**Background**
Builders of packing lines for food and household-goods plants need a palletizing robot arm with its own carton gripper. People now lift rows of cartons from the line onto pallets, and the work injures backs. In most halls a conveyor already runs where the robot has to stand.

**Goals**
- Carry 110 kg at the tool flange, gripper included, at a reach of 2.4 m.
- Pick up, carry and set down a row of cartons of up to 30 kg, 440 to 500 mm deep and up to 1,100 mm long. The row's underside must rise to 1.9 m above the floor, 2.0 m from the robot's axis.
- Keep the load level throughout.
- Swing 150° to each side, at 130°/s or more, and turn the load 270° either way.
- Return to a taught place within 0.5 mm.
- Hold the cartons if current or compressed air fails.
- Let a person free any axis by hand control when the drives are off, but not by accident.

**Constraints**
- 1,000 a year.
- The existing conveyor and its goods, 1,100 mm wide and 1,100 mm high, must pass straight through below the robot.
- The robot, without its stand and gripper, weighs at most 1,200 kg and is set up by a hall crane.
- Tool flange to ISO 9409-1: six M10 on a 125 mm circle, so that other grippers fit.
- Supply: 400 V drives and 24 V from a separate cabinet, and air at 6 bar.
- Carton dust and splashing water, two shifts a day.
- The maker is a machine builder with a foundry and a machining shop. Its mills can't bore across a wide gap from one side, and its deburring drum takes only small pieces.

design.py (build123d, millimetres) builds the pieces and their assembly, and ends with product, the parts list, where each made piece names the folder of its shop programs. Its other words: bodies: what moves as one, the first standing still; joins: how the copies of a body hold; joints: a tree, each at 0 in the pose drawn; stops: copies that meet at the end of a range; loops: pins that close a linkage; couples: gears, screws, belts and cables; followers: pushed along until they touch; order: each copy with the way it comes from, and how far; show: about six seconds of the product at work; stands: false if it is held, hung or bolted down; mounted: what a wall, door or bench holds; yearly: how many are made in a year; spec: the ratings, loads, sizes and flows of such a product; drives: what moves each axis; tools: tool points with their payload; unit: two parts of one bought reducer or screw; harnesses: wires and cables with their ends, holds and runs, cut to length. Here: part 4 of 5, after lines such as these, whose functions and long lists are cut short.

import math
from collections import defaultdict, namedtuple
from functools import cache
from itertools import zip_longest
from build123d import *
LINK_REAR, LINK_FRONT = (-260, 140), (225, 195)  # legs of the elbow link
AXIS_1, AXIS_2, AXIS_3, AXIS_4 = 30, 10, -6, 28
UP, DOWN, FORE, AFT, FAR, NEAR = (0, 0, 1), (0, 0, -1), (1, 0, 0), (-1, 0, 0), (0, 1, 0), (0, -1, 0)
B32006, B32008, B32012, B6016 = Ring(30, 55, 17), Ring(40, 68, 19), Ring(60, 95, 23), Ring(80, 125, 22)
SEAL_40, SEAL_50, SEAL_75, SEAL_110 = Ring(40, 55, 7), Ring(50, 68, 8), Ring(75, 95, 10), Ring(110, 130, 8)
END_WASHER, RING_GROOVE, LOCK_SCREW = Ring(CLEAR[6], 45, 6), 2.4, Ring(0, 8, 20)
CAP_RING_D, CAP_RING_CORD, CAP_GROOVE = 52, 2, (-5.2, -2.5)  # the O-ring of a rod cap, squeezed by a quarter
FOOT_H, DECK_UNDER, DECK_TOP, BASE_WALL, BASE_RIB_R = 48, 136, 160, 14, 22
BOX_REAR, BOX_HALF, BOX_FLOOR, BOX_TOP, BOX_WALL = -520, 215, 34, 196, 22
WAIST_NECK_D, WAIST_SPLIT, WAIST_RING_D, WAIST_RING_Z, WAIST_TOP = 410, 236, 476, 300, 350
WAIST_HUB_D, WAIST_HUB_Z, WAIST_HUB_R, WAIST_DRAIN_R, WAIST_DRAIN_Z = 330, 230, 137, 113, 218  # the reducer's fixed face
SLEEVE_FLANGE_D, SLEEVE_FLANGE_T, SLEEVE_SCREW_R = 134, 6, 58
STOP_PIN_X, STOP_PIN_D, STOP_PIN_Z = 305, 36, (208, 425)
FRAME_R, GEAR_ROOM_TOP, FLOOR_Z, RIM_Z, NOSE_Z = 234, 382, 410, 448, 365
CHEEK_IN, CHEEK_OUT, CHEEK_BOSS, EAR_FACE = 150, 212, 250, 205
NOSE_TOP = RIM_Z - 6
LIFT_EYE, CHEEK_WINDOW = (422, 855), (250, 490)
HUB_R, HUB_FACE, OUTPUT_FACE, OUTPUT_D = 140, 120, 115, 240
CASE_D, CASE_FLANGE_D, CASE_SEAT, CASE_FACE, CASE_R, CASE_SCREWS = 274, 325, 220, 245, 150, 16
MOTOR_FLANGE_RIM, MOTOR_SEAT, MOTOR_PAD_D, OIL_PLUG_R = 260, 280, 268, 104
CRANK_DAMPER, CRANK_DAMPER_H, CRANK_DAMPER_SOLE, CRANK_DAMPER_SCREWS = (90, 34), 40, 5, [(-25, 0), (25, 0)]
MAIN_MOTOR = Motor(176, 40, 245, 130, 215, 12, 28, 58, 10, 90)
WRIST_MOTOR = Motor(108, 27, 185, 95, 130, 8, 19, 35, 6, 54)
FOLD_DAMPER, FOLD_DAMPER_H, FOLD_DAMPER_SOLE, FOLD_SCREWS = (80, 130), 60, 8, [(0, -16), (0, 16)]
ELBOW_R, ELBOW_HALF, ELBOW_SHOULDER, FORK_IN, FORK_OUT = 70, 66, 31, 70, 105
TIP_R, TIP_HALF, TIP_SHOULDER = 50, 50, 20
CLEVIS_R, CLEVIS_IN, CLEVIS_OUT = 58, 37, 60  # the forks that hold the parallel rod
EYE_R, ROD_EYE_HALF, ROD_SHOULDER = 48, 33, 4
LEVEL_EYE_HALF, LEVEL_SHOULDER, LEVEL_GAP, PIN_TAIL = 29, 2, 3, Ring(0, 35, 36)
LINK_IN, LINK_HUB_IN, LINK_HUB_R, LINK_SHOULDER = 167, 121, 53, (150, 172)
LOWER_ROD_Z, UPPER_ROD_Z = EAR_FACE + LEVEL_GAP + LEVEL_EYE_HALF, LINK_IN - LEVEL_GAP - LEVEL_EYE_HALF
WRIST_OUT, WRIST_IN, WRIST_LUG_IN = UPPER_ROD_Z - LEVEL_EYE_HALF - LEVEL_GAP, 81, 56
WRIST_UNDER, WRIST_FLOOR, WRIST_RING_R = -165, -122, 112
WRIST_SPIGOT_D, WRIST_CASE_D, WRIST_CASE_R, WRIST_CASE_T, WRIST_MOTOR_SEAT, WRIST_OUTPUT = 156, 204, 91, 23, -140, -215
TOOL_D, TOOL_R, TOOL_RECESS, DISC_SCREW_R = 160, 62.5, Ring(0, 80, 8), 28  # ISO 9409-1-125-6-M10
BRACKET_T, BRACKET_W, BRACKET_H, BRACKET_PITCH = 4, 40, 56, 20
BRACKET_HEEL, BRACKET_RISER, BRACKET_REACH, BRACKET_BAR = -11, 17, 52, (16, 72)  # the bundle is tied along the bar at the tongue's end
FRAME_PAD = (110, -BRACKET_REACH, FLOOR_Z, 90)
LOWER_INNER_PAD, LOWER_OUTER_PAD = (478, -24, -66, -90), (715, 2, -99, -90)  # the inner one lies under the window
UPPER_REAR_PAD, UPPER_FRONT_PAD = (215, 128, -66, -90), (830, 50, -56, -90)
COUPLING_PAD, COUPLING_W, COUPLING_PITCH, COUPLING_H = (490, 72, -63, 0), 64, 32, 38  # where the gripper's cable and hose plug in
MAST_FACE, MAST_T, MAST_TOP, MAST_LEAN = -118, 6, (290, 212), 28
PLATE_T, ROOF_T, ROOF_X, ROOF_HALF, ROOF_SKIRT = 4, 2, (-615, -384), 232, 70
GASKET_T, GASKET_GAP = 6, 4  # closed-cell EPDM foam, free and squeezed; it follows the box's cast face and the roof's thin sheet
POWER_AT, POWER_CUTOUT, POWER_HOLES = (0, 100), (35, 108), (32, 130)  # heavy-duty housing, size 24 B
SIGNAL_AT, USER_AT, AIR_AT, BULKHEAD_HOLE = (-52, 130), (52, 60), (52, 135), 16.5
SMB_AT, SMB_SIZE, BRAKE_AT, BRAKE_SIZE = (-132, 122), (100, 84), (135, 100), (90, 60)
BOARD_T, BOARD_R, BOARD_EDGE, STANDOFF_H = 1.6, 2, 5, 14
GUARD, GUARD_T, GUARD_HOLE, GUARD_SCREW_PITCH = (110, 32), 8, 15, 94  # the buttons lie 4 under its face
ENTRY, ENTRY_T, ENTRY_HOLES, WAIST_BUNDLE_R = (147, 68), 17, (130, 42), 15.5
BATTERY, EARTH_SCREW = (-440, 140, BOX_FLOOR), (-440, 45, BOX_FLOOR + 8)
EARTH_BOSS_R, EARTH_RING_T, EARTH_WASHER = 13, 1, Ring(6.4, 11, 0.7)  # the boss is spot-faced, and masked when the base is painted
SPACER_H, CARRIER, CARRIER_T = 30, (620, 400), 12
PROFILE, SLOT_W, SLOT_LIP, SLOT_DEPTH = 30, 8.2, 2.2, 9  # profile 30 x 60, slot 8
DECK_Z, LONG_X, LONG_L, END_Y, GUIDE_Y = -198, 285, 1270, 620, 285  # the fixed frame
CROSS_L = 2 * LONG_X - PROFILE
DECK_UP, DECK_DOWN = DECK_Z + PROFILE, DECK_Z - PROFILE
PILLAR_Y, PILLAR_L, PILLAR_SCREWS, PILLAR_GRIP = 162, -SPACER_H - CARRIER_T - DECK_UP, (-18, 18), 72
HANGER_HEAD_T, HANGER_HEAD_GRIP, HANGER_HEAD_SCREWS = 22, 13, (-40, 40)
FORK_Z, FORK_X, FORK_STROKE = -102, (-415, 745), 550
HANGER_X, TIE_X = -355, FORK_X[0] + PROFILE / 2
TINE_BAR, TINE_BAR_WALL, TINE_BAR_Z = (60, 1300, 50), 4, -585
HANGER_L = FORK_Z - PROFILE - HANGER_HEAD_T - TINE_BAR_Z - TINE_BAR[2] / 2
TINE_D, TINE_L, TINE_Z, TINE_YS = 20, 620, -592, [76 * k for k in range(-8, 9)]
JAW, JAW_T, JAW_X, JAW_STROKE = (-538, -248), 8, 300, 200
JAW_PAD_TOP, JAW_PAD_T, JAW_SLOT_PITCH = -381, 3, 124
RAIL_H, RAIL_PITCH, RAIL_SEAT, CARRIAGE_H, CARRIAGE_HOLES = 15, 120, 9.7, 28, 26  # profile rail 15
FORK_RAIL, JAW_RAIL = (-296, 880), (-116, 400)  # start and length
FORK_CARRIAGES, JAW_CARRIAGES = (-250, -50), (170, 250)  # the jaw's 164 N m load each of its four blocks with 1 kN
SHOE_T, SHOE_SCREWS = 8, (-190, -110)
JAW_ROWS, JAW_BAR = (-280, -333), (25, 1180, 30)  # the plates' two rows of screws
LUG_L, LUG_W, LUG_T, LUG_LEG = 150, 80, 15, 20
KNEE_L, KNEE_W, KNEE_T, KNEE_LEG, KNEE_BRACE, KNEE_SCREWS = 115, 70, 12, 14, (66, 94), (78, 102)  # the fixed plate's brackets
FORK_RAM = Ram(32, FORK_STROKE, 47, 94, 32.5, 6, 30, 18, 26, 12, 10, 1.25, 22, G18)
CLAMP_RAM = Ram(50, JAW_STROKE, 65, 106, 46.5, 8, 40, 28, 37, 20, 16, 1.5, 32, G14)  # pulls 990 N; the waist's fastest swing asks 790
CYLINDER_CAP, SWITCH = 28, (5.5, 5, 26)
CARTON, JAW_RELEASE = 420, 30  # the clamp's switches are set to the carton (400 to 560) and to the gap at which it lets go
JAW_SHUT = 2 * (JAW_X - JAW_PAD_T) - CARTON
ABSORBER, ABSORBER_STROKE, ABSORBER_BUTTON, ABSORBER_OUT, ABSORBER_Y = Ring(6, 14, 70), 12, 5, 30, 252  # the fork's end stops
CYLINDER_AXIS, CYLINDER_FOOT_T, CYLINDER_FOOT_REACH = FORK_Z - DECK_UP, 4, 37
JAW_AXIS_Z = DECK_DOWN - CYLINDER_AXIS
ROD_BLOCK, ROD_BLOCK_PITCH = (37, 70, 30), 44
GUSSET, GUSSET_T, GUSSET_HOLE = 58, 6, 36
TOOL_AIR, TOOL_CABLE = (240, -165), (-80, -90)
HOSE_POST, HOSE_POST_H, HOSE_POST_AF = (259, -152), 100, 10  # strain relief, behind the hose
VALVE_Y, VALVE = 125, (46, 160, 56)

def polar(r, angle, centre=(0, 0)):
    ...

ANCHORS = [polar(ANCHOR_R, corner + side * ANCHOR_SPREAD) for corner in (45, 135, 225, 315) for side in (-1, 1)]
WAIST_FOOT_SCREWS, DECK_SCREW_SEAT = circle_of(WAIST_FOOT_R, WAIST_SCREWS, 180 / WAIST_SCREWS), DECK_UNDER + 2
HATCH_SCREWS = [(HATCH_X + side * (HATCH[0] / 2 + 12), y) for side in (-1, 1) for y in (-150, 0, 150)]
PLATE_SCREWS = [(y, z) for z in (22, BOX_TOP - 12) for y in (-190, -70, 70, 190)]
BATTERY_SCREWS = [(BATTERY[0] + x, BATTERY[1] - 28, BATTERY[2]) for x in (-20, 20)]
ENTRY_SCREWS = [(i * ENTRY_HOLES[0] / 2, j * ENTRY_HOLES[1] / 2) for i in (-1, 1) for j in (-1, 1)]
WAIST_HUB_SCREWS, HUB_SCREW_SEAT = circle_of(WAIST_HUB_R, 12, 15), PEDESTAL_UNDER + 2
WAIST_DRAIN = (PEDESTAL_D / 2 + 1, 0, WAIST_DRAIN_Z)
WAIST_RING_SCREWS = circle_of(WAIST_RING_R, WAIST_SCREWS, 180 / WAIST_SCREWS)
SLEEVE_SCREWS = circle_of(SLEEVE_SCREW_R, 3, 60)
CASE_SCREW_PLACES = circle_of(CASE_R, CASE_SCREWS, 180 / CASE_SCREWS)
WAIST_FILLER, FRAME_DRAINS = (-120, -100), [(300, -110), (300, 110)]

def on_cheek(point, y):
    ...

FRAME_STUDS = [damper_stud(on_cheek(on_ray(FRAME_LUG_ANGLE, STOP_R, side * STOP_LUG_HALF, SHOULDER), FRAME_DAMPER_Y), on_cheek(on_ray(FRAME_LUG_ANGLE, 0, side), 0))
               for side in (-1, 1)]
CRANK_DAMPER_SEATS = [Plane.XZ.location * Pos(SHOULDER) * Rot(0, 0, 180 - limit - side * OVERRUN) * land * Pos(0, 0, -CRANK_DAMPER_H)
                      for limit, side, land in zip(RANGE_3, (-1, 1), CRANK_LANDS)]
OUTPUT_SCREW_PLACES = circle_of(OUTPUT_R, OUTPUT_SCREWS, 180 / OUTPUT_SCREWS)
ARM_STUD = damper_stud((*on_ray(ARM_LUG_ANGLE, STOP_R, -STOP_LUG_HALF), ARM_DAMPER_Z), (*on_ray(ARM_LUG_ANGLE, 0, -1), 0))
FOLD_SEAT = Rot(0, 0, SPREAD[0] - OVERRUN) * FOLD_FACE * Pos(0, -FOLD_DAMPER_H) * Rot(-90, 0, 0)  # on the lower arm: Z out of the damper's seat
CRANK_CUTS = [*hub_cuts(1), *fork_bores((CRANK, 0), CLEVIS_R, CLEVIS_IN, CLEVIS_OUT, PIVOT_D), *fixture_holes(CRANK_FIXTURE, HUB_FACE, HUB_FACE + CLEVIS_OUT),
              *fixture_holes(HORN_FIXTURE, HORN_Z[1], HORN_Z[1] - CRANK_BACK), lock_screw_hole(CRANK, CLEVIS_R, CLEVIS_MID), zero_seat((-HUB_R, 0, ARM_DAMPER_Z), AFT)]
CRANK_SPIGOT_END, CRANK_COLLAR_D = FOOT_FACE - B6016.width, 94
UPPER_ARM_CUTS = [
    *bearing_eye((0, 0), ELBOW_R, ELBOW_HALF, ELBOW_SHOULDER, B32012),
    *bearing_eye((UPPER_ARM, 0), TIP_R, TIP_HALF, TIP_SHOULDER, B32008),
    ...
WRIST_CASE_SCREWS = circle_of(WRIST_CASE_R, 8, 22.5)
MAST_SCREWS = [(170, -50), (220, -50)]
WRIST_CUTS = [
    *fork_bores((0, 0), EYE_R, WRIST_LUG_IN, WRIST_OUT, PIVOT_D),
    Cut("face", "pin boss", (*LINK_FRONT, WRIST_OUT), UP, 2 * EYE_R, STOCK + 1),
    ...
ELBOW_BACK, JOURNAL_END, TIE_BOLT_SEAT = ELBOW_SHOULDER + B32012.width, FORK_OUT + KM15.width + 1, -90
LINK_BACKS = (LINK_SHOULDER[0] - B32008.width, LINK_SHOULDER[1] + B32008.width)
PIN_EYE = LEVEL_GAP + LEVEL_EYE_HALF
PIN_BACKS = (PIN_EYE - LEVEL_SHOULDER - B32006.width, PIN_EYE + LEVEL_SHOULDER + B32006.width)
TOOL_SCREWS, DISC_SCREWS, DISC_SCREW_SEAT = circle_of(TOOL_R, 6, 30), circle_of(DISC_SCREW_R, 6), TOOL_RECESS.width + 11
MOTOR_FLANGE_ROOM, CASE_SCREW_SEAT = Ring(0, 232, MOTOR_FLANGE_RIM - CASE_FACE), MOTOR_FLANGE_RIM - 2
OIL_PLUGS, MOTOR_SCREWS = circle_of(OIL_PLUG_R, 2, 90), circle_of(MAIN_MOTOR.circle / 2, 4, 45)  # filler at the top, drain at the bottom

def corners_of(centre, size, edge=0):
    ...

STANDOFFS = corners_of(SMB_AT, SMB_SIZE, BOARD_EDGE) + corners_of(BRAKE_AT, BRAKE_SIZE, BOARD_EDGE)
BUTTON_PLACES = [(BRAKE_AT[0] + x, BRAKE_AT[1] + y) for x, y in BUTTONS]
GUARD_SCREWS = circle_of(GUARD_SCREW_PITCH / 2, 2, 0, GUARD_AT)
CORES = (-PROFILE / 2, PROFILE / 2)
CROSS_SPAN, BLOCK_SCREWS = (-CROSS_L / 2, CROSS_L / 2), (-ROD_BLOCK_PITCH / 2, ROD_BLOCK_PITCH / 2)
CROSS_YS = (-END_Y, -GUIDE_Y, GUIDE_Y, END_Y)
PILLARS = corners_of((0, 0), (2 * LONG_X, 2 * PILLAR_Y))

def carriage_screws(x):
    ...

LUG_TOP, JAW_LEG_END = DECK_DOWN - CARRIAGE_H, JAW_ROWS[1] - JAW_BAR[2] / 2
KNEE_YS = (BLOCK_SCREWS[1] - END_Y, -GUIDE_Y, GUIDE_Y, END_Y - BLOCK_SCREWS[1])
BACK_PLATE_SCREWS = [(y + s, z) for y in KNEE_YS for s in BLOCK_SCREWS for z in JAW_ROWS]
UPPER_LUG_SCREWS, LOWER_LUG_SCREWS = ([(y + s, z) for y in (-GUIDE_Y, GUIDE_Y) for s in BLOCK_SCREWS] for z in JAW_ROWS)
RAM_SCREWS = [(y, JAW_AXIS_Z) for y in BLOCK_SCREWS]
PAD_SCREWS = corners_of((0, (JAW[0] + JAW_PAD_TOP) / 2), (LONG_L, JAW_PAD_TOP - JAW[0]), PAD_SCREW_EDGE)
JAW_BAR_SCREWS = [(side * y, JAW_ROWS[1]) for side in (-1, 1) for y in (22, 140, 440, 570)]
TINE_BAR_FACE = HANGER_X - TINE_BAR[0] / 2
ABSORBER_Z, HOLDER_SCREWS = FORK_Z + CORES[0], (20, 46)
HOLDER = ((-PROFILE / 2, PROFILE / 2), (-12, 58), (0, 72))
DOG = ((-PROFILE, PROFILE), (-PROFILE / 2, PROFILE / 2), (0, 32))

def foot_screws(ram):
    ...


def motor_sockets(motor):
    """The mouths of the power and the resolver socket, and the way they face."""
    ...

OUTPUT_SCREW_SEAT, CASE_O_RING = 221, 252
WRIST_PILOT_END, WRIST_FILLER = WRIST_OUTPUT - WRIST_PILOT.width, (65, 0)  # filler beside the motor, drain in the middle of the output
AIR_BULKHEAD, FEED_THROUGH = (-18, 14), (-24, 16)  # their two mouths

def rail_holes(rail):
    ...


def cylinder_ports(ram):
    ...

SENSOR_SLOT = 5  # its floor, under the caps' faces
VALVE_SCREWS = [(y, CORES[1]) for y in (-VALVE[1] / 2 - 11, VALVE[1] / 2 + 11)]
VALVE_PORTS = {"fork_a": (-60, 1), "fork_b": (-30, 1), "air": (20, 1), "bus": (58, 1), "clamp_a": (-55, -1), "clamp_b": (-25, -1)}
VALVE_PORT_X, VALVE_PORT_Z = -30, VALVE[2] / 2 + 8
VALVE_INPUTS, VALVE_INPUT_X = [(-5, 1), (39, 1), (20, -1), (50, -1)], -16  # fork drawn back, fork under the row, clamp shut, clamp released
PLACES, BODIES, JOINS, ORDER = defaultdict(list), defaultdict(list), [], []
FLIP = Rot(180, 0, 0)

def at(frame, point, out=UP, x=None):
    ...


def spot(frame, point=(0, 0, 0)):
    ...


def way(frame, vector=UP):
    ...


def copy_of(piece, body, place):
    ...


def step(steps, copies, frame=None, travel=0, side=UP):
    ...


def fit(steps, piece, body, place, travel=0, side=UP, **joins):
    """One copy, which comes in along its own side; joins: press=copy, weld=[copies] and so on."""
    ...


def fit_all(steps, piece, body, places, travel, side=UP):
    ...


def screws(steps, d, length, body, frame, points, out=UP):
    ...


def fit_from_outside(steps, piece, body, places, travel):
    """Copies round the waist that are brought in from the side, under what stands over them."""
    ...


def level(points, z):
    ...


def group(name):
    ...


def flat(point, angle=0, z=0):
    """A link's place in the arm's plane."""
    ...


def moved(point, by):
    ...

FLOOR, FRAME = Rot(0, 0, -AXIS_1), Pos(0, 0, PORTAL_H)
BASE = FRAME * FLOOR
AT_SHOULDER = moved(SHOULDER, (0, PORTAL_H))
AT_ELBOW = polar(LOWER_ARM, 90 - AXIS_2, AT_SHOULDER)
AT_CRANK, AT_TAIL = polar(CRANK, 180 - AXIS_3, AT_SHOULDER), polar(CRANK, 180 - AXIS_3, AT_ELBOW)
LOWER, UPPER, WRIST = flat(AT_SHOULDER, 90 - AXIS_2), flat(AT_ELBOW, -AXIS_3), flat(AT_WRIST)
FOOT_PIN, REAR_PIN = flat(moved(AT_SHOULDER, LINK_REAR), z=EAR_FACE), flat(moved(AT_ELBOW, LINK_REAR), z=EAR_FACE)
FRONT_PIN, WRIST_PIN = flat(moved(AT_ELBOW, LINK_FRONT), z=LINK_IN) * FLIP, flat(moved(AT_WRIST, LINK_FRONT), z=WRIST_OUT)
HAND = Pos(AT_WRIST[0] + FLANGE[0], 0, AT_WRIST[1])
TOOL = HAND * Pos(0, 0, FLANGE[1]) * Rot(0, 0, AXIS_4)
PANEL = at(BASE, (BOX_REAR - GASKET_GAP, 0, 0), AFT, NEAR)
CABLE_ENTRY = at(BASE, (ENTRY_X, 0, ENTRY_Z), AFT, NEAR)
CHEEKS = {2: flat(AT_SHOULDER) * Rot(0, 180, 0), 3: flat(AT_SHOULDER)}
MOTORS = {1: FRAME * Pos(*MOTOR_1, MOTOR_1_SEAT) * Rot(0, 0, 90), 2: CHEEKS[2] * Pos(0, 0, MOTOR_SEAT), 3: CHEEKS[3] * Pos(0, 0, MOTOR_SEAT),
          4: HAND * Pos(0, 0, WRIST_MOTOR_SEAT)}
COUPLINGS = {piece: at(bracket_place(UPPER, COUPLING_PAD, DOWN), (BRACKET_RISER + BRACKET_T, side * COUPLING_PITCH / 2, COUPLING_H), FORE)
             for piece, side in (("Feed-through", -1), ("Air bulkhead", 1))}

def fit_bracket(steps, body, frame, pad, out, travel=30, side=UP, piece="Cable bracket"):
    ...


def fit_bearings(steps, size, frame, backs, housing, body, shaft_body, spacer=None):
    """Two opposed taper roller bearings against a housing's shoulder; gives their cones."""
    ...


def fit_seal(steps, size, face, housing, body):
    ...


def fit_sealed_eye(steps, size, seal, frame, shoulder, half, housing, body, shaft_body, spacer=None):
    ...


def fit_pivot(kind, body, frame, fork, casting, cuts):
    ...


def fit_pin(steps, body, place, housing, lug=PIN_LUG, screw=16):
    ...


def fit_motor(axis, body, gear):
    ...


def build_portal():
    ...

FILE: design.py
def build_base():
    steps = group("panel")
    panel = fit(steps, "Connector plate", "base", PANEL)
    outside = PANEL * Pos(0, 0, PLATE_T)
    for p in STANDOFFS:
        fit(steps, "Standoff", "base", outside * Pos(*p) * FLIP, 15, DOWN, press=panel)
    for p in BUTTON_PLACES:
        fit(steps, "Button boot", "base", outside * Pos(*p), 12, snap=panel)
    fit(steps, "Button guard", "base", outside, 20)
    screws(steps, 4, 12, "base", outside, level(GUARD_SCREWS, GUARD_T))
    fit(steps, "Release sign", "base", outside, 12, glue=panel)
    fit(steps, "Power socket", "base", outside * Pos(*POWER_AT), 25)
    screws(steps, 4, 8, "base", outside, level(corners_of(POWER_AT, POWER_HOLES), 4))
    for piece, nut, p in (("Round socket", "Socket nut", SIGNAL_AT), ("Feed-through", "Bulkhead nut", USER_AT), ("Air bulkhead", "Bulkhead nut", AIR_AT)):
        fit(steps, piece, "base", outside * Pos(*p), 25)
        fit(steps, nut, "base", PANEL * Pos(*p) * FLIP, 20)
    fit(steps, "Measurement board", "base", outside * Pos(*SMB_AT, -STANDOFF_H) * Rot(0, 180, 0), 20)
    fit(steps, "Brake board", "base", outside * Pos(*BRAKE_AT, -STANDOFF_H - BOARD_T), 20, DOWN)
    screws(steps, 3, 8, "base", outside, level(STANDOFFS, -STANDOFF_H - BOARD_T), DOWN)

    steps = group("stand")  # built upside down, on the frame
    frame = fit(steps, "Frame", "frame", FRAME)
    fit(steps, "Shaft seal 110", "frame", FRAME * Pos(0, 0, GEAR_ROOM_TOP), 50, DOWN, press=frame)  # its lip runs on the reducer's centre tube
    fit(steps, "Waist O-ring", "frame", FRAME * Pos(0, 0, WAIST_TOP - RING_GROOVE / 2), 20, DOWN)
    step(steps, [copy_of("Waist reducer case", "frame", FRAME), copy_of("Waist reducer carrier", "base", BASE)], FRAME, 60, DOWN)
    screws(steps, 12, 70, "frame", FRAME, level(WAIST_RING_SCREWS, WAIST_RING_Z), DOWN)
    fit(steps, "Drain O-ring", "base", BASE * Pos(WAIST_DRAIN_R, 0, WAIST_HUB_Z + RING_GROOVE / 2), 20, DOWN)
    fit(steps, "Waist pedestal", "base", BASE, 20, DOWN)
    screws(steps, 16, 45, "base", BASE, level(WAIST_HUB_SCREWS, HUB_SCREW_SEAT), DOWN)
    fit(steps, "Drain plug", "base", at(BASE, WAIST_DRAIN, FORE), 20)
    fit(steps, "Oil plug", "frame", at(FRAME, (*WAIST_FILLER, FLOOR_Z)), 20)
    fit(steps, "Stop pin", "frame", FRAME * Pos(STOP_PIN_X, 0), 75, DOWN)
    screws(steps, 12, 40, "frame", FRAME, [(STOP_PIN_X, 0, NOSE_TOP)])
    fit(steps, "Base", "base", BASE, 120, DOWN)
    screws(steps, 12, 45, "base", BASE, level(WAIST_FOOT_SCREWS, DECK_SCREW_SEAT), DOWN)
    fit(steps, "Cable sleeve", "frame", FRAME * Pos(0, 0, FLOOR_Z), 270)
    fit_all(steps, "Sleeve washer", "frame", [at(FRAME, p) for p in level(SLEEVE_SCREWS, FLOOR_Z + SLEEVE_FLANGE_T)], 20)
    screws(steps, 6, 16, "frame", FRAME, level(SLEEVE_SCREWS, FLOOR_Z + SLEEVE_FLANGE_T + 1.6))
    fit(steps, "Cable entry", "base", CABLE_ENTRY, 200)
    screws(steps, 5, 30, "base", CABLE_ENTRY, level(ENTRY_SCREWS, ENTRY_T))
    fit_bracket(steps, "frame", FRAME, FRAME_PAD, UP)
    for stud in FRAME_STUDS:
        fit(steps, "Stop damper", "frame", at(FRAME, stud.at, stud.out), 25)
    for place in CRANK_DAMPER_SEATS:
        fit(steps, "Crank damper", "frame", FRAME * place, 25)
        screws(steps, 6, 16, "frame", FRAME * place, level(CRANK_DAMPER_SCREWS, CRANK_DAMPER_SOLE))

    step(ORDER, ["@stand"], BASE, 80)
    fit_from_outside(ORDER, "Anchor washer", "base", [at(BASE, (*p, FOOT_H)) for p in ANCHORS], 20)
    fit_from_outside(ORDER, "Anchor bolt", "base", [at(BASE, (*p, FOOT_H + 4)) for p in ANCHORS], 90)
    fit(ORDER, "Battery", "base", at(BASE, BATTERY), 130, AFT)
    screws(ORDER, 6, 12, "base", BASE * Pos(0, 0, 3), BATTERY_SCREWS)
    on_ring = at(BASE, EARTH_SCREW) * Pos(0, 0, EARTH_RING_T)
    fit(ORDER, "Earth washer", "base", on_ring, 20)
    fit(ORDER, "Earth screw", "base", on_ring * Pos(0, 0, EARTH_WASHER.width), 24)


def build_shoulder():
    crank_place = flat(AT_SHOULDER, 180 - AXIS_3)
    steps = group("crank")
    crank = fit(steps, "Crank", "crank", crank_place)
    rings = [copy_of(f"Support bearing {ring}", body, LOWER * Pos(0, 0, CRANK_SPIGOT_END)) for ring, body in (("outer", "lower arm"), ("inner", "crank"))]
    step(steps, rings, LOWER, 40, DOWN)
    JOINS.append([rings[1], crank, "press"])
    steps = group("arm foot")
    fit(steps, "Lower arm", "lower arm", LOWER)
    fit_bracket(steps, "lower arm", LOWER, LOWER_INNER_PAD, UP, 680, (0, -1, 0.01))  # through the foot
    fit_bracket(steps, "lower arm", LOWER, LOWER_OUTER_PAD, DOWN)
    fit(steps, "Arm damper", "lower arm", LOWER * FOLD_SEAT, 25)
    screws(steps, 10, 25, "lower arm", LOWER * FOLD_SEAT, level(FOLD_SCREWS, FOLD_DAMPER_SOLE))
    fit(steps, "Stop damper", "lower arm", at(LOWER, ARM_STUD.at, ARM_STUD.out), 25)
    step(steps, ["@crank"], LOWER, 120)
    step(ORDER, ["@arm foot"], flat(AT_SHOULDER, 55), 420, FORE)
    for axis, body, hub in ((2, "lower arm", LOWER * FLIP), (3, "crank", crank_place)):
        cheek = CHEEKS[axis]
        for ring in ("Inner", "Outer"):
            fit(ORDER, f"{ring} output O-ring", body, hub * Pos(0, 0, OUTPUT_FACE + RING_GROOVE / 2), 150)
        step(ORDER, [copy_of("Shoulder reducer case", "frame", cheek), copy_of("Shoulder reducer carrier", body, hub)], cheek, 150)
        screws(ORDER, 16, 130, body, hub, level(OUTPUT_SCREW_PLACES, OUTPUT_SCREW_SEAT))
        fit(ORDER, "Case O-ring", "frame", cheek * Pos(0, 0, CASE_FACE - RING_GROOVE / 2), 20)
        fit(ORDER, "Motor flange", "frame", cheek, 30)
        screws(ORDER, 12, 60, "frame", cheek, level(CASE_SCREW_PLACES, CASE_SCREW_SEAT))
        fit_all(ORDER, "Oil plug", "frame", [at(cheek, (*p, MOTOR_SEAT)) for p in OIL_PLUGS], 20)


def build_arm():
    steps = group("upper arm")
    arm = fit(steps, "Upper arm", "upper arm", UPPER)
    elbow = fit_sealed_eye(steps, B32012, SEAL_75, UPPER, ELBOW_SHOULDER, ELBOW_HALF, arm, "upper arm", "lower arm", "Elbow spacer")
    fit_sealed_eye(steps, B32008, SEAL_50, WRIST, TIP_SHOULDER, TIP_HALF, arm, "upper arm", "wrist", "Wrist spacer")
    for pad in (UPPER_REAR_PAD, UPPER_FRONT_PAD):
        fit_bracket(steps, "upper arm", UPPER, pad, DOWN)
    fit_bracket(steps, "upper arm", UPPER, COUPLING_PAD, DOWN, piece="Coupling bracket")
    for piece, place in COUPLINGS.items():
        fit(steps, piece, "upper arm", place, 30)
        fit(steps, "Bulkhead nut", "upper arm", place * Pos(0, 0, -BRACKET_T) * FLIP, 25)
    step(ORDER, ["@upper arm"], LOWER, 200, FORE)
    near, far = flat(AT_ELBOW), flat(AT_ELBOW) * FLIP
    journal = fit(ORDER, "Far journal", "lower arm", near, 90, DOWN, press=[elbow[0], "Lower arm-1"])
    spindle = fit(ORDER, "Near journal", "lower arm", near, 90, press=[elbow[1], "Lower arm-1"])
    screws(ORDER, 16, 140, "lower arm", far, [(0, 0, -TIE_BOLT_SEAT)])
    ring_nuts = [fit(ORDER, "Lock nut KM15", "lower arm", side * Pos(0, 0, FORK_OUT), 110, glue=on) for side, on in ((far, journal), (near, spindle))]
    fit(ORDER, "Elbow cap", "lower arm", far * Pos(0, 0, FORK_OUT), 25, press=ring_nuts[0])

    steps = group("parallel rod")
    rod = fit(steps, "Parallel rod", "parallel rod", flat(AT_CRANK, 90 - AXIS_2))
    ends = (("crank", flat(AT_CRANK), CRANK_CUTS), ("upper arm", flat(AT_TAIL), UPPER_ARM_CUTS))
    for body, frame, _ in ends:
        fit_sealed_eye(steps, B32008, SEAL_50, frame, ROD_SHOULDER, ROD_EYE_HALF, rod, "parallel rod", body, "Rod spacer")
    step(ORDER, ["@parallel rod"], UPPER, 140, AFT)
    for body, frame, cuts in ends:
        fit_pivot("Rod", body, frame, CLEVIS_OUT, body.capitalize(), cuts)

    steps = group("wrist")
    housing = fit(steps, "Wrist housing", "wrist", WRIST)
    wrist_pin = fit_pin(steps, "wrist", WRIST_PIN, housing)
    step(steps, [copy_of("Wrist reducer case", "wrist", HAND), copy_of("Wrist reducer carrier", "flange", HAND * Rot(0, 0, AXIS_4))], HAND, 40, DOWN)
    screws(steps, 8, 40, "wrist", HAND, level(WRIST_CASE_SCREWS, WRIST_UNDER - WRIST_CASE_T), DOWN)
    fit(steps, "Oil plug", "wrist", at(HAND, (*WRIST_FILLER, WRIST_MOTOR_SEAT)), 20)
    fit(steps, "Oil plug", "flange", at(HAND, (0, 0, WRIST_PILOT_END), DOWN), 20)
    fit(steps, "Turning disc", "flange", TOOL, 20, DOWN)
    screws(steps, 10, 30, "flange", TOOL, level(DISC_SCREWS, DISC_SCREW_SEAT), DOWN)
    fit(steps, "Cable mast", "wrist", WRIST * Pos(0, 0, MAST_FACE - MAST_T), 20, DOWN)
    screws(steps, 8, 20, "wrist", WRIST, level(MAST_SCREWS, MAST_FACE - MAST_T), DOWN)
    step(ORDER, ["@wrist"], WRIST, 140, FORE)
    fit_pivot("Wrist", "wrist", WRIST * FLIP, WRIST_OUT, "Wrist housing", WRIST_CUTS)
    fit_motor(4, "wrist", "Wrist input gear")
    return spindle, wrist_pin


def levelling_rod(name, place, ends):
    """A rod with its bearings and seals, built aside; gives the cones at each end."""
    steps = group(name.lower())
    rod = fit(steps, name, name.lower(), place)
    cones = []
    for pin, body in ends:
        cones.append(fit_bearings(steps, B32006, pin, (PIN_EYE - LEVEL_SHOULDER, PIN_EYE + LEVEL_SHOULDER), rod, name.lower(), body))
        fit_seal(steps, SEAL_40, pin * Pos(0, 0, LEVEL_GAP) * FLIP, rod, name.lower())
    return rod, cones


def close_eye(pin, place, body, rod, cones):
    """The lock nut and the cap of a rod's eye, once its cones are pressed onto the pin."""
    JOINS.extend([cone, pin, "press"] for cone in cones)
    fit(ORDER, "Lock nut KM6", body, place * Pos(0, 0, PIN_BACKS[1]), 15, glue=pin)
    face, rod_body = place * Pos(0, 0, PIN_EYE + LEVEL_EYE_HALF), rod[:-2].lower()
    cap_steps = group(name := f"rod cap {len(PLACES['Rod cap']) + 1}")
    cap = fit(cap_steps, "Rod cap", rod_body, face)
    fit(cap_steps, "Cap O-ring", rod_body, face * Pos(0, 0, sum(CAP_GROOVE) / 2), 10, DOWN, press=[cap, rod])
    step(ORDER, [f"@{name}"], face, 12)


def build_levelling(spindle, wrist_pin):
    foot_pin = fit_pin(ORDER, "frame", FOOT_PIN, "Frame-1", EAR_FACE - CHEEK_IN, 35)
    hub = flat(AT_ELBOW)
    upper_rod, upper = levelling_rod("Upper rod", flat(moved(AT_ELBOW, LINK_FRONT), -AXIS_3, UPPER_ROD_Z), [(FRONT_PIN, "elbow link"), (WRIST_PIN, "wrist")])
    steps = group("elbow link")
    link = fit(steps, "Elbow link", "elbow link", hub)
    JOINS.extend([cone, spindle, "press"] for cone in fit_bearings(steps, B32008, hub, LINK_SHOULDER, link, "elbow link", "lower arm"))
    fit_seal(steps, SEAL_50, hub * Pos(0, 0, LINK_HUB_IN) * FLIP, link, "elbow link")
    rear_pin, front_pin = (fit_pin(steps, "elbow link", place, link) for place in (REAR_PIN, FRONT_PIN))
    step(steps, ["@upper rod"], FRONT_PIN, 70)  # on the bench, with the link's boss on the anvil
    step(ORDER, ["@elbow link"], hub, 95)
    fit(ORDER, "Lock nut KM8", "lower arm", hub * Pos(0, 0, LINK_BACKS[1]), 25, glue=spindle)
    fit(ORDER, "Link cap", "elbow link", hub * Pos(0, 0, EAR_FACE), 15, press=link)
    lower_rod, lower = levelling_rod("Lower rod", flat(moved(AT_SHOULDER, LINK_REAR), 90 - AXIS_2, LOWER_ROD_Z), [(FOOT_PIN, "frame"), (REAR_PIN, "elbow link")])
    step(ORDER, ["@lower rod"], hub, 70)
    close_eye(front_pin, FRONT_PIN, "elbow link", upper_rod, upper[0])
    close_eye(wrist_pin, WRIST_PIN, "wrist", upper_rod, upper[1])
    close_eye(foot_pin, FOOT_PIN, "frame", lower_rod, lower[0])
    close_eye(rear_pin, REAR_PIN, "elbow link", lower_rod, lower[1])


def slot_nuts(steps, body, points, out, along, travel):
    """Nuts slid in from a profile's end, the farthest first; points lie on the profile's face."""
    for p in sorted(points, key=lambda p: Vector(p).dot(Vector(along))):
        fit(steps, "Slot nut", body, at(TOOL, p, out, along) * Pos(0, 0, -SLOT_LIP), travel, FORE)


def fit_rail(steps, kind, rail, place, body, carriages=()):
    """With carriages, these stand aside while its screws go in."""
    step(steps, [copy_of(f"{kind} rail", body, place), *carriages], place, 20)
    screws(steps, 4, 16, body, place, [(x, 0, RAIL_SEAT) for x in rail_holes(rail)])
    if carriages:
        steps[-1]["aside"] = {carriage: way(place, (-66, 0, 0)) for carriage in carriages}


def carriages_at(kind, body, xs, y, z):
    return [copy_of(f"{kind} carriage", body, at(TOOL, (x, y, z), DOWN, FORE)) for x in xs]


FORK_CYLINDER = at(TOOL, (TIE_X + PROFILE / 2 + ROD_BLOCK[0] + FORK_RAM.nose, 0, FORK_Z), AFT, UP)
CLAMP_CYLINDER = at(TOOL, (JAW_X - ROD_BLOCK[0] - CLAMP_RAM.nose - JAW_STROKE, 0, JAW_AXIS_Z), FORE, DOWN)
VALVES = at(TOOL, (-JAW_X, VALVE_Y, DECK_Z))
# out: how far the rod stands out as drawn; switches: the same where each switch answers, and slot: the side that they lie on
AirDrive = namedtuple("AirDrive", "name ram place out fitting foot block switches slot")
FORK_DRIVE = AirDrive("Fork", FORK_RAM, FORK_CYLINDER, 0, "Push-in fitting", "Cylinder foot", "Rod block", (FORK_STROKE, 0), FORE)
CLAMP_DRIVE = AirDrive("Clamp", CLAMP_RAM, CLAMP_CYLINDER, JAW_STROKE, "Clamp fitting", "Clamp foot", "Clamp block",
                       (JAW_STROKE - JAW_SHUT, JAW_STROKE - JAW_SHUT + JAW_RELEASE), FAR)
# The fork's end stops: the side of the gripper, the way the absorber points, and the fork's travel there
FORK_ENDS = {"in": (1, -1, 0), "out": (-1, 1, FORK_STROKE)}
ABSORBERS = {name: at(TOOL, (sense * ABSORBER_OUT - LONG_X, side * ABSORBER_Y, ABSORBER_Z), (sense, 0, 0)) for name, (side, sense, _) in FORK_ENDS.items()}


def cylinder_feet(drive):
    return [at(drive.place, (-CYLINDER_AXIS, 0, z), FORE, inward) for z, inward in ((0, DOWN), (-drive.ram.dead - drive.ram.stroke, UP))]


def cylinder_group(drive):
    ram, place, body = drive.ram, drive.place, drive.name.lower()
    steps = group(f"{body} cylinder")
    step(steps, [barrel := copy_of(f"{drive.name} cylinder", "flange", place), copy_of(f"{drive.name} cylinder rod", body, place * Pos(0, 0, drive.out))])
    fit_all(steps, drive.fitting, "flange", [at(place, p, FAR) for p in cylinder_ports(ram)], 15)
    for out in drive.switches:
        floor = Vector(drive.slot) * (ram.square / 2 - SENSOR_SLOT) + Vector(0, 0, out - ram.stroke - ram.dead / 2)
        fit(steps, "Cylinder switch", "flange", at(place, floor, drive.slot, UP), 10, clamp=barrel)


def fit_cylinder(steps, drive):
    feet, body = cylinder_feet(drive), drive.name.lower()
    for foot in feet:
        fit(steps, drive.foot, "flange", foot, 20)
        screws(steps, 8, 12, "flange", foot, [(CYLINDER_FOOT_REACH, y, CYLINDER_FOOT_T) for y in CORES])
    step(steps, [f"@{body} cylinder"], drive.place, 60, FORE)
    for foot in feet:
        screws(steps, drive.ram.screw, 16, "flange", foot, [(-CYLINDER_FOOT_T, *p) for p in foot_screws(drive.ram)], AFT)
    fit(steps, drive.block, body, at(drive.place, (0, 0, drive.out + drive.ram.nose), FORE, UP), 60, FORE)


def fit_stop_dog(steps, side, sense, travel):
    x, y = travel - LONG_X + sense * (ABSORBER_OUT + ABSORBER_BUTTON + PROFILE), side * (GUIDE_Y - PROFILE / 2)
    slot_nuts(steps, "fork", [(x + c, y, ABSORBER_Z) for c in CORES], (0, -side, 0), FORE, FORK_X[1] - x + PROFILE)
    dog = at(TOOL, (x, y, ABSORBER_Z), (0, -side, 0), FORE)
    fit(steps, "Stop dog", "fork", dog, 20)
    screws(steps, 8, 40, "fork", dog, [(c, 0, DOG[2][1]) for c in CORES])


def fit_absorber(steps, name):
    (side, _, travel), nose = FORK_ENDS[name], ABSORBERS[name]
    holder = at(TOOL, (-LONG_X, side * ABSORBER_Y, DECK_UP), UP, (-side, 0, 0))
    slot_nuts(steps, "flange", [(-LONG_X, side * (ABSORBER_Y - y), DECK_UP) for y in HOLDER_SCREWS], UP, (0, side, 0), LONG_L / 2)
    fit(steps, "Absorber holder", "flange", holder, 20)
    screws(steps, 8, 80, "flange", holder, [(0, y, HOLDER[2][1]) for y in HOLDER_SCREWS])
    plunger = copy_of("Shock absorber plunger", f"plunger {name}", nose * Pos(0, 0, ABSORBER_STROKE * bool(travel)))
    step(steps, [copy_of("Shock absorber", "flange", nose), plunger], nose, 70)
    fit(steps, "Absorber nut", "flange", nose * Pos(0, 0, -ABSORBER_OUT - PROFILE / 2) * FLIP, 35)

def build_gripper():
    sides = (-GUIDE_Y, GUIDE_Y)
    cylinder_group(FORK_DRIVE)
    cylinder_group(CLAMP_DRIVE)

    shoes = {name: at(TOOL, (0, y, DECK_UP)) for name, y in zip(("near shoe", "far shoe"), sides)}
    for (name, shoe), y in zip(shoes.items(), sides):
        steps = group(name)
        fit(steps, "Carriage shoe", "flange", shoe)
        step(steps, carriages_at("Fork", "flange", FORK_CARRIAGES, y, FORK_Z - PROFILE), shoe, 20)
        screws(steps, 4, 8, "flange", shoe, [(*p, 4.5) for x in FORK_CARRIAGES for p in carriage_screws(x)], DOWN)

    steps = group("slide")
    fit(steps, "Fork tie", "fork", at(TOOL, (TIE_X, 0, FORK_Z), UP, FAR))
    for y in sides:
        out = (0, math.copysign(1, y), 0)
        fit(steps, "Fork beam", "fork", at(TOOL, (0, y, FORK_Z), (0, 0, out[1]), FORE), 20, FAR)
        screws(steps, 8, 40, "fork", TOOL, [(TIE_X, y + out[1] * (PROFILE / 2 - SLOT_DEPTH), FORK_Z + c) for c in CORES], out)
        rail = at(TOOL, (FORK_RAIL[0], y, FORK_Z - PROFILE), DOWN, FORE)
        fit(steps, "Fork nut bar", "fork", rail * Pos(0, 0, -SLOT_LIP), 1020, AFT)
        slot_nuts(steps, "fork", [(HANGER_X + x, y, FORK_Z - PROFILE) for x in HANGER_HEAD_SCREWS], DOWN, AFT, 130)
        fit_rail(steps, "Fork", FORK_RAIL, rail, "fork")
    fit_stop_dog(steps, *FORK_ENDS["in"])

    steps = group("fork")
    bar_top = TINE_BAR_Z + TINE_BAR[2] / 2
    bar = fit(steps, "Tine bar", "fork", at(TOOL, (HANGER_X, 0, TINE_BAR_Z)))
    for out in (NEAR, FAR):
        fit(steps, "Tube plug", "fork", at(TOOL, (HANGER_X, out[1] * TINE_BAR[1] / 2, TINE_BAR_Z), out, FORE), 20, press=bar)
    for y in sides:
        fit(steps, "Fork hanger", "fork", at(TOOL, (HANGER_X, y, bar_top), FORE, UP), 20, FORE)
        screws(steps, 8, 25, "fork", TOOL, [(HANGER_X + c, y, bar_top - TINE_BAR_WALL) for c in CORES], DOWN)
        slot_nuts(steps, "fork", [(HANGER_X + CORES[0], y - PROFILE / 2, bar_top + GUSSET_HOLE)], NEAR, UP, HANGER_L)
        head = at(TOOL, (HANGER_X, y, bar_top + HANGER_L))
        fit(steps, "Hanger head", "fork", head, 20)
        screws(steps, 8, 30, "fork", head, [(c, 0, HANGER_HEAD_GRIP) for c in CORES])
        gusset = at(TOOL, (HANGER_X + CORES[0], y - PROFILE / 2, bar_top), UP, NEAR)
        fit(steps, "Gusset", "fork", gusset, 20, FORE)
        screws(steps, 8, 20, "fork", gusset, [(GUSSET_HOLE, 0, -TINE_BAR_WALL)], DOWN)
        fit(steps, "Gusset nut", "fork", gusset * Pos(GUSSET_HOLE, 0, GUSSET_T), 14)
        screws(steps, 8, 14, "fork", gusset, [(GUSSET_T, 0, GUSSET_HOLE)], FORE)
    fit_all(steps, "Tine", "fork", [at(TOOL, (TINE_BAR_FACE + TINE_BAR_WALL, y, TINE_Z)) for y in TINE_YS], 70, FORE)
    screws(steps, 10, 25, "fork", TOOL, [(TINE_BAR_FACE, y, TINE_Z) for y in TINE_YS], AFT)

    steps = group("gripper")
    beam_screws = [(y, DECK_Z + c) for y in CROSS_YS for c in CORES] + [(c, DECK_Z + CORES[0]) for c in CORES]
    fit(steps, "Long beam", "flange", at(TOOL, (-LONG_X, 0, DECK_Z), UP, FAR))
    slot_nuts(steps, "flange", [(-JAW_X, VALVE_Y + y, DECK_Z + z) for y, z in VALVE_SCREWS], AFT, FAR, LONG_L / 2)
    fit_all(steps, "Cross beam", "flange", [at(TOOL, (0, y, DECK_Z)) for y in (-END_Y, END_Y)] + [at(TOOL, (0, 0, DECK_Z + CORES[0]), FAR, FORE)], 20, FORE)
    fit_all(steps, "Cross beam", "flange", [at(TOOL, (0, y, DECK_Z)) for y in sides], 20, FORE)
    screws(steps, 8, 40, "flange", TOOL, [(SLOT_DEPTH - JAW_X, *p) for p in beam_screws], AFT)
    knee_screws, shoe_screws = [(x - JAW_X, y) for x in KNEE_SCREWS for y in CROSS_YS], [(x, y) for x in SHOE_SCREWS for y in sides]
    slot_nuts(steps, "flange", level(knee_screws, DECK_DOWN), DOWN, FORE, CROSS_L + 10)
    slot_nuts(steps, "flange", level(shoe_screws, DECK_UP), UP, FORE, CROSS_L)
    on_tool = lambda drive: [tuple((TOOL.inverse() * foot * Pos(CYLINDER_FOOT_REACH, c)).position) for foot in cylinder_feet(drive) for c in CORES]
    slot_nuts(steps, "flange", on_tool(CLAMP_DRIVE), DOWN, FORE, CROSS_L)
    rails = [at(TOOL, (JAW_RAIL[0], y, DECK_DOWN), DOWN, FORE) for y in sides]
    fit_all(steps, "Clamp nut bar", "flange", [rail * Pos(0, 0, -SLOT_LIP) for rail in rails], JAW_RAIL[1], FORE)
    fit(steps, "Long beam", "flange", at(TOOL, (LONG_X, 0, DECK_Z), UP, NEAR), 20, FAR)
    screws(steps, 8, 40, "flange", TOOL, [(JAW_X - SLOT_DEPTH, *p) for p in beam_screws], FORE)
    slot_nuts(steps, "flange", on_tool(FORK_DRIVE), UP, FAR, LONG_L / 2 + 30)
    pillar_screws = [(x, y + s) for x, y in PILLARS for s in PILLAR_SCREWS]
    for side in (NEAR, FAR):
        slot_nuts(steps, "flange", [(x, y, DECK_UP) for x, y in pillar_screws if y * side[1] > 0], UP, side, LONG_L / 2)
    for name in FORK_ENDS:
        fit_absorber(steps, name)
    fit(steps, "Valve terminal", "flange", VALVES, 20, AFT)
    screws(steps, 8, 14, "flange", VALVES, [(-GUSSET_T, *p) for p in VALVE_SCREWS], AFT)
    fit_all(steps, "Pillar", "flange", [at(TOOL, (*p, DECK_UP)) for p in PILLARS], 20)
    screws(steps, 8, 80, "flange", TOOL, level(pillar_screws, DECK_UP + PILLAR_GRIP))
    fit_cylinder(steps, FORK_DRIVE)
    fit_cylinder(steps, CLAMP_DRIVE)
    for name, shoe in shoes.items():
        step(steps, [f"@{name}"], shoe, 40)
    screws(steps, 8, 16, "flange", TOOL, level(shoe_screws, DECK_UP + SHOE_T))
    step(steps, ["@slide"], TOOL, FORK_X[1] - FORK_X[0], AFT)  # its rails run into the carriages
    fit_stop_dog(steps, *FORK_ENDS["out"])
    fit_all(steps, "Tie washer", "fork", [at(TOOL, (FORK_X[0], y, FORK_Z), AFT) for y in BLOCK_SCREWS], 10)
    screws(steps, 8, 50, "fork", TOOL, [(FORK_X[0] - 1.6, y, FORK_Z) for y in BLOCK_SCREWS], AFT)
    for rail, y in zip(rails, sides):
        fit_rail(steps, "Clamp", JAW_RAIL, rail, "flange", carriages_at("Clamp", "clamp", JAW_CARRIAGES, y, DECK_DOWN))
        lug = at(TOOL, (0, y, 0))
        fit(steps, "Clamp lug", "clamp", lug, 20, DOWN)
        screws(steps, 4, 20, "clamp", lug, [(*p, LUG_TOP - LUG_T) for x in JAW_CARRIAGES for p in carriage_screws(x)], DOWN)
    fit_all(steps, "Jaw bracket", "flange", [at(TOOL, (-JAW_X, y, DECK_DOWN)) for y in KNEE_YS], 20, DOWN)
    screws(steps, 8, 20, "flange", TOOL, level(knee_screws, DECK_DOWN - KNEE_T), DOWN)
    for body, name, x, pad_x, side in (("flange", "Back", -JAW_X - JAW_T, -JAW_X, -1), ("clamp", "Clamp", JAW_X, JAW_X - JAW_PAD_T, 1)):
        jaw = fit(steps, f"{name} plate", body, at(TOOL, (x, 0, 0), FORE, FAR), 20, (0, 0, side))
        fit(steps, f"{name} pad", body, at(TOOL, (pad_x, 0, 0), FORE, FAR), 20, (0, 0, -side), glue=jaw)
        fit_all(steps, "Pad screw", body, [at(TOOL, (side * (JAW_X - JAW_PAD_T), *p), (-side, 0, 0)) for p in PAD_SCREWS], 18)
    screws(steps, 8, 20, "flange", TOOL, [(-JAW_X - JAW_T, *p) for p in BACK_PLATE_SCREWS], AFT)
    screws(steps, 8, 25, "clamp", TOOL, [(JAW_X + JAW_T, *p) for p in UPPER_LUG_SCREWS + RAM_SCREWS], FORE)
    fit(steps, "Jaw bar", "clamp", at(TOOL, (JAW_X + JAW_T, 0, 0)), 20, FORE)
    screws(steps, 8, 50, "clamp", TOOL, [(JAW_X + JAW_T + JAW_BAR[0], *p) for p in LOWER_LUG_SCREWS], FORE)
    screws(steps, 8, 25, "clamp", TOOL, [(JAW_X, *p) for p in JAW_BAR_SCREWS], AFT)
    step(steps, ["@fork"], TOOL, 120, AFT)
    screws(steps, 8, 30, "fork", TOOL, [(HANGER_X + x, y, bar_top + HANGER_L) for x in HANGER_HEAD_SCREWS for y in sides], DOWN)

    fit(ORDER, "Tool dowel", "flange", at(TOOL, (TOOL_R, 0, -38)), 20, DOWN, press="Turning disc-1")
    fit(ORDER, "Tool spacer", "flange", TOOL, 50, DOWN)
    fit(ORDER, "Carrier plate", "flange", TOOL * Pos(0, 0, -SPACER_H - CARRIER_T), 20, DOWN)
    screws(ORDER, 10, 60, "flange", TOOL, level(TOOL_SCREWS, -SPACER_H - CARRIER_T), DOWN)
    fit(ORDER, "Air bulkhead", "flange", at(TOOL, (*TOOL_AIR, -SPACER_H)), 25)
    fit(ORDER, "Hose post", "flange", at(TOOL, (*HOSE_POST, -SPACER_H)), 14)
    fit(ORDER, "Feed-through", "flange", at(TOOL, (*TOOL_CABLE, -SPACER_H)), 26)
    step(ORDER, ["@gripper"], TOOL, 60, DOWN)
    screws(ORDER, 8, 30, "flange", TOOL, level(PILLARS, -SPACER_H))


def close_base():
    """The connector plate is wired while it stands off the box; its leads fold into the box as it closes."""
    fit(ORDER, "Plate gasket", "base", PANEL * Pos(0, 0, -(GASKET_T + GASKET_GAP) / 2), 20)
    step(ORDER, ["@panel"], PANEL, 60)
    screws(ORDER, 6, 16, "base", PANEL, level(PLATE_SCREWS, PLATE_T))
    fit(ORDER, "Hatch gasket", "base", BASE * Pos(0, 0, BOX_TOP - (GASKET_T - GASKET_GAP) / 2), 20)
    fit(ORDER, "Hatch roof", "base", BASE * Pos(0, 0, BOX_TOP + GASKET_GAP), 90)
    screws(ORDER, 6, 16, "base", BASE, level(HATCH_SCREWS, BOX_TOP + GASKET_GAP + ROOF_T))


build_portal()
build_base()
build_shoulder()
build_levelling(*build_arm())
fit_motor(1, "frame", "Waist input gear")
fit_motor(2, "frame", "Shoulder input gear")
fit_motor(3, "frame", "Shoulder input gear")
build_gripper()
close_base()


# ================================================================ wiring
# The controller stands in a cabinet of its own; its floor cables end at the connector plate. It has the four drives, the brake output,
# the thermistor input and the two contactors that the stop buttons and the fence open; the brakes then close by their springs.
#   motors     400 V, 3 phases, from the drives: 14 A on axes 1 to 3 (4 mm2), 4 A on axis 4 (0.75 mm2), and 38 A and 11 A for the tenths
#              of a second of speeding up; the robot's mean 4 kW ask half of the rated currents; four single cores to each motor, in a sleeve
#              outside the waist; the signal cables beside them are screened. Power socket 1 to 12, earths on 21 to 24
#   brakes     24 V, 3.2 A in all: power socket 13 to 16, brake board (5 A fuses, a guarded changeover button for each axis), a pair of 0.5 mm2 to each motor;
#              the buttons have a feed of their own, on 14, from a 24 V battery of 7 Ah in the cabinet
#   thermistors  one loop through all four motors, 5 mA; power socket 17 and 18. These wires and the brakes' are insulated for 600 V
#   resolvers  24 V, 0.2 A and RS-422 from the signal socket (M23) to the measurement board; a screened cable from there to each motor
#   battery    3.6 V, to the measurement board, which pulses the resolvers from it while the 24 V is off
#   gripper    24 V, 0.3 A and IO-Link from the user's socket (M12) to the valve terminal: four coils, four cylinder switches and a pressure switch;
#              air at 6 bar. Cable and hose have couplings on the upper arm and on the gripper, so that the wrist's loop is changed by itself.
#              Without current or air the pilot check valves shut both cylinders off, and the load stays held.
LINK_NETS = ["+24V", "GND", "TX+", "TX-", "RX+", "RX-"]
RESOLVER_NETS = {axis: ["EXC", "GND", f"SIN{axis}P", f"SIN{axis}N", f"COS{axis}P", f"COS{axis}N", "GND"] for axis in MOTORS}  # the last is the screen
RESOLVER_PLUGS = {"J2": (1, 2), "J4": (3, 4)}
BRAKE_FEED_NETS, BRAKE_NETS = ["+24V_BRAKE", "RELEASE", "GND", "GND"], [f"BRAKE{axis}" for axis in MOTORS] + ["GND"] * 4
BRAKE_OHMS = {1: 27, 2: 27, 3: 27, 4: 48}
VALVE_NETS = ["SENSORS_24V", "VALVES_24V", "SENSORS_0V", "IO_LINK", "VALVES_0V"]  # IO-Link, port class B
CORE_COLOURS = ["brown", "white", "green", "yellow", "grey", "pink", "black"]
ARM_BUNDLE_R, HOSE_D, TIE_PITCH = 10, 10, 52
OUTSIDE = PANEL * Pos(0, 0, PLATE_T)


def end(copy, by, frame, point, out, **more):
    return {"on": copy, "by": by, "at": spot(frame, point), "out": way(frame, out), **more}


def led(frame, *points):
    return [spot(frame, p) for p in points]


def sleeved(*via):
    return {"via": list(via), "cover": "sleeve"}


def tied(name):
    return f"{name} in", TIE_PITCH, f"{name} out"


def power_pins(numbers):
    pins = {str(n): (7 * (-1) ** n, 8 * ((n - 1) // 2) - 44, -14) for n in numbers}
    frame, middle = OUTSIDE * Pos(*POWER_AT), sum((Vector(p) for p in pins.values()), Vector()) / len(pins)
    return end("Power socket-1", "ferrule", frame, tuple(middle), DOWN, pins={n: spot(frame, p) for n, p in pins.items()})


def motor_plugs(axis):
    copy, motor = ("Wrist motor housing-1", WRIST_MOTOR) if axis == 4 else (f"Main motor housing-{axis}", MAIN_MOTOR)
    mouths, out = motor_sockets(motor)
    angled = {"exit": DOWN} if axis == 1 else {}
    return {f"{name}{axis}": end(copy, by, MOTORS[axis], mouth, out, **angled) for name, by, mouth in zip(("motor", "resolver"), ("M23 8", "M17 7"), mouths)}


def bracket_ties(name, number, lift, sense=1):
    """A tie on each arm of a bracket's bar, in the harness's direction. lift: the bundle's radius, above the bar or below it."""
    place, height = PLACES["Cable bracket"][number - 1], BRACKET_H + lift - BRACKET_T * (lift < 0)
    return {f"{name} {arm}": {"tie": f"Cable bracket-{number}", "at": spot(place, (BRACKET_REACH, sense * side * TIE_PITCH / 2, height)), "along": way(place, FAR)}
            for arm, side in (("in", -1), ("out", 1))}


def motor_cores(axis):
    """Fine-stranded single cores, which bear 820 degrees of twist a metre."""
    size, amps = (0.75, 4) if axis == 4 else (4, 14)
    phases = [[f"{phase}{axis}", f"power.{3 * axis - 2 + k}", f"motor{axis}.{pin}", f"{size} mm2 flex 600 V {colour}", amps]
              for k, (phase, pin, colour) in enumerate((("U", 1, "brown"), ("V", 4, "black"), ("W", 3, "grey")))]
    return [*phases, ["PE", f"power.{20 + axis}", f"motor{axis}.2", f"{size} mm2 flex 600 V green-yellow"]]


def motor_wires(axis):
    motor, brake_amps = f"motor{axis}", round(24 / BRAKE_OHMS[axis], 1)
    return [[f"BRAKE{axis}", f"brakes.{axis}", f"{motor}.5", "0.5 mm2 flex 600 V red", brake_amps],
            ["GND", f"brakes.{axis + 4}", f"{motor}.6", "0.5 mm2 flex 600 V blue", brake_amps],
            [f"PTC{axis}", "power.17" if axis == 1 else f"motor{axis - 1}.8", f"{motor}.7", "0.25 mm2 flex 600 V white", 0.005]]


def cores(nets, amps, first=1):
    return [[net, str(first + k), str(1 + k), colour, amps] for k, (net, colour) in enumerate(zip(nets, CORE_COLOURS))]


def valve_cable(start, stop, kind="5x0.5", d=7):
    return {"kind": f"{kind} robot cable", "d": d, "from": start, "to": stop, "cores": cores(VALVE_NETS, 0.2)}


def air_hose(start, stop):
    return {"kind": "blue PU hose 10x7", "d": HOSE_D, "from": start, "to": stop}


def feed_through(number, side):
    """side: 1 for the plug on its hexagon's side, -1 for the other."""
    return end(f"Feed-through-{number}", "M12 5", PLACES["Feed-through"][number - 1], (0, 0, FEED_THROUGH[side > 0]), (0, 0, side))


def air_bulkhead(number, side):
    return end(f"Air bulkhead-{number}", "fitting", PLACES["Air bulkhead"][number - 1], (0, 0, AIR_BULKHEAD[side > 0]), (0, 0, side))


def valve_port(name, by="fitting"):
    y, side = VALVE_PORTS[name]
    return end("Valve terminal-1", by, VALVES, (VALVE_PORT_X, y, side * VALVE_PORT_Z), (0, 0, side))


def air_line(name, port, drive, number, run, **holds):
    return {"name": name, "after": "Clamp pad-1", "holds": holds, "runs": [["valve", *run, "cylinder"]],
            "ends": {"valve": valve_port(port), "cylinder": end(f"{drive.fitting}-{number}", "fitting", PLACES[drive.fitting][number - 1], (0, 0, 17), UP)},
            "cables": [{"kind": "black PU hose 6x4", "d": 6, "from": "valve", "to": "cylinder"}]}


def switch_lead(name, number, run, **holds):
    """Its M8 plug is wired to IEC 60947-5-2."""
    y, side = VALVE_INPUTS[number - 1]
    return {"name": name, "after": "Clamp pad-1", "holds": holds, "runs": [["input", *run, "switch"]],
            "ends": {"input": end("Valve terminal-1", "M8 3", VALVES, (VALVE_INPUT_X, y, side * VALVE_PORT_Z), (0, 0, side), keyed=f"sleeve marked {number}"),
                     "switch": end(f"Cylinder switch-{number}", "lead", PLACES["Cylinder switch"][number - 1], (0, 0, SWITCH[0]), UP)},
            "cables": [{"kind": "3x0.14 cable", "d": 3.5, "from": "input", "to": "switch",
                        "cores": [["SENSORS_24V", "1", "1", "brown", 0.02], ["SENSORS_0V", "3", "2", "blue", 0.02], [f"SWITCH{number}", "4", "3", "black", 0.01]]}]}


def on_fork_barrel(x, y, z):
    """Two ties, at x on each side of the barrel's middle."""
    return {name: {"tie": "Fork cylinder-1", "at": spot(TOOL, (side * x, y, FORK_Z + z)), "along": way(TOOL, FORE)} for name, side in (("near", -1), ("far", 1))}


def shoulder_runs(axis, side):
    """Out through a cheek's window, and up to the motor."""
    return [sleeved("frame out", 285, *led(FRAME, (232, side * 70, 488)), f"cheek{axis}", 365, *led(FRAME, (255 - side * 8, side * 420, 478)), f"motor{axis}"),
            [f"cheek{axis}", 360, *led(FRAME, (255 + side * 8, side * 420, 492)), f"resolver{axis}"]]


MAST_TIE = (*MAST_TOP, MAST_FACE - MAST_T - ARM_BUNDLE_R)
# Slack to wrap round the wrist over the whole turn of axis 4; a cell that uses less of that turn has a shorter loop
WRIST_LOOP = [(250, 185, 265), (425, 315, 235), (540, 365, 140), (545, 290, 15), (420, 110, -125)]
ARM_HARNESS = {
    "name": "Arm", "after": "Plate gasket-1",
    "ends": {"power": power_pins([*range(1, 13), 17, 18, 21, 22, 23, 24]),
             "brakes": {"board": "Brake board-1", "ref": "J2"}, **{f"resolvers {ref}": {"board": "Measurement board-1", "ref": ref} for ref in RESOLVER_PLUGS},
             "user": feed_through(1, -1), "arm user": feed_through(2, -1), "loop user": feed_through(2, 1), "tool user": feed_through(3, 1),
             "air": air_bulkhead(1, -1), "arm air": air_bulkhead(2, -1), "loop air": air_bulkhead(2, 1), "tool air": air_bulkhead(3, 1),
             **{name: plug for axis in MOTORS for name, plug in motor_plugs(axis).items()}},
    "holds": {"entry": {"by": "Cable entry-1", "at": spot(CABLE_ENTRY, (0, 0, ENTRY_T / 2)), "along": way(CABLE_ENTRY)},
              **bracket_ties("frame", 1, WAIST_BUNDLE_R, -1), "inner": bracket_ties("inner", 2, ARM_BUNDLE_R)["inner in"],
              **bracket_ties("outer", 3, -ARM_BUNDLE_R, -1), **bracket_ties("rear", 4, -ARM_BUNDLE_R, -1), **bracket_ties("front", 5, -ARM_BUNDLE_R, -1),
              "mast": {"tie": "Cable mast-1", "at": spot(WRIST, MAST_TIE), "along": way(WRIST, (*polar(1, MAST_LEAN), 0))},
              "post": {"tie": "Hose post-1", "at": spot(TOOL, (HOSE_POST[0], HOSE_POST[1] - 13, HOSE_POST_H - SPACER_H - 8)), "along": way(TOOL, (-0.7, -0.3, -2))},
              "waist": {"at": spot(FRAME, (135, 132, 450)), "along": AFT},
              **{f"cheek{axis}": {"at": spot(FRAME, on_cheek(CHEEK_WINDOW, side * CHEEK_OUT)), "along": FAR} for axis, side in ((2, 1), (3, -1))}},
    "runs": [
        # service loops: the connector plate comes 150 off the box with all its leads on
        {"via": ["power", 360, *led(BASE, (-470, -50, 75), (-445, -125, 60), (-405, -60, 65)), "entry"], "cover": "ties"},
        sleeved("brakes", 390, *led(BASE, (-440, -165, 130), (-390, -120, 135)), "entry"),
        ["resolvers J2", 370, *led(BASE, (-440, 150, 105), (-395, 120, 95)), "entry"], ["resolvers J4", 390, *led(BASE, (-440, 175, 145), (-385, 130, 135)), "entry"],
        ["user", 330, *led(BASE, (-440, -20, 55), (-440, 80, 75), (-400, 60, 85)), "entry"], ["air", 380, *led(BASE, (-450, -20, 145), (-435, 85, 135), (-410, 60, 95)), "entry"],
        # through the waist the cables lie loose and greased, so that each twists by itself from clamp to clamp; they are tied untwisted, with axis 1 at its zero
        ["entry", 935, *led(BASE, (-180, 0, 66), (-50, 0, 42), (0, 0, 120), (-15, 0, 300)), *led(FRAME, (-5, 0, 410)), *tied("frame")],
        sleeved("frame out", 235, *led(FRAME, (205, 66, 460)), "waist", 215, "motor1"), ["waist", 215, "resolver1"],
        *shoulder_runs(2, 1), *shoulder_runs(3, -1),
        sleeved("frame out", 860, *led(FRAME, (235, 20, 550), (275, 37, 740)), *led(LOWER, (250, -55, -20)), "inner", 315, *led(LOWER, (510, -74, 1), (590, -58, -80)), *tied("outer"),
                560, *led(UPPER, (0, 20, -175)), *tied("rear"), 655, *led(UPPER, (338, 90, -56), (490, 76, 10), (644, 49, -52)), "front in"),
        ["rear out", 215, "arm user"], ["rear out", 265, "arm air"], ["loop user", 265, "front in"], ["loop air", 295, "front in"],
        {"via": [*tied("front"), 595, *led(WRIST, (-10, 50, -135), (110, 160, -138)), "mast"], "cover": "spiral"},
        sleeved("mast", 335, *led(WRIST, (335, 245, -125), (350, 235, -65), (290, 215, -22)), "motor4"),
        ["mast", 370, *led(WRIST, (335, 245, -125), (355, 235, -50), (290, 205, 15)), "resolver4"],
        {"via": ["mast", 1400, *led(HAND, *WRIST_LOOP), "post"], "cover": "ties"}, ["post", 82, "tool air"],
        ["post", 430, *led(HAND, (185, -130, -195), (30, -140, -185)), "tool user"]],
    "wires": [*[wire for axis in MOTORS for wire in motor_cores(axis) + motor_wires(axis)], ["PTC5", "motor4.8", "power.18", "0.25 mm2 flex 600 V white", 0.005]],
    "cables": [*[{"kind": "7x0.14 screened robot cable", "d": 5, "from": f"resolvers {ref}", "to": f"resolver{axis}", "cores": cores(RESOLVER_NETS[axis], 0.02, 1 + 7 * k)}
                 for ref, axes in RESOLVER_PLUGS.items() for k, axis in enumerate(axes)],
               valve_cable("user", "arm user", "5x0.14 screened", 4.7), valve_cable("loop user", "tool user"), air_hose("air", "arm air"), air_hose("loop air", "tool air")]}

HARNESSES = [
    {"name": "Measurement link", "after": "Screw M3x8-1", "runs": [{"via": ["socket", 85, "board"], "cover": "twisted"}],
     "ends": {"socket": end("Round socket-1", "solder", OUTSIDE, (*SIGNAL_AT, -14), DOWN, pitch=2.5), "board": {"board": "Measurement board-1", "ref": "J1"}},
     "wires": [[net, f"socket.{a}", f"board.{b}", f"0.25 mm2 {colour}", amps] for net, a, b, colour, amps in cores(LINK_NETS, 0.2)]},
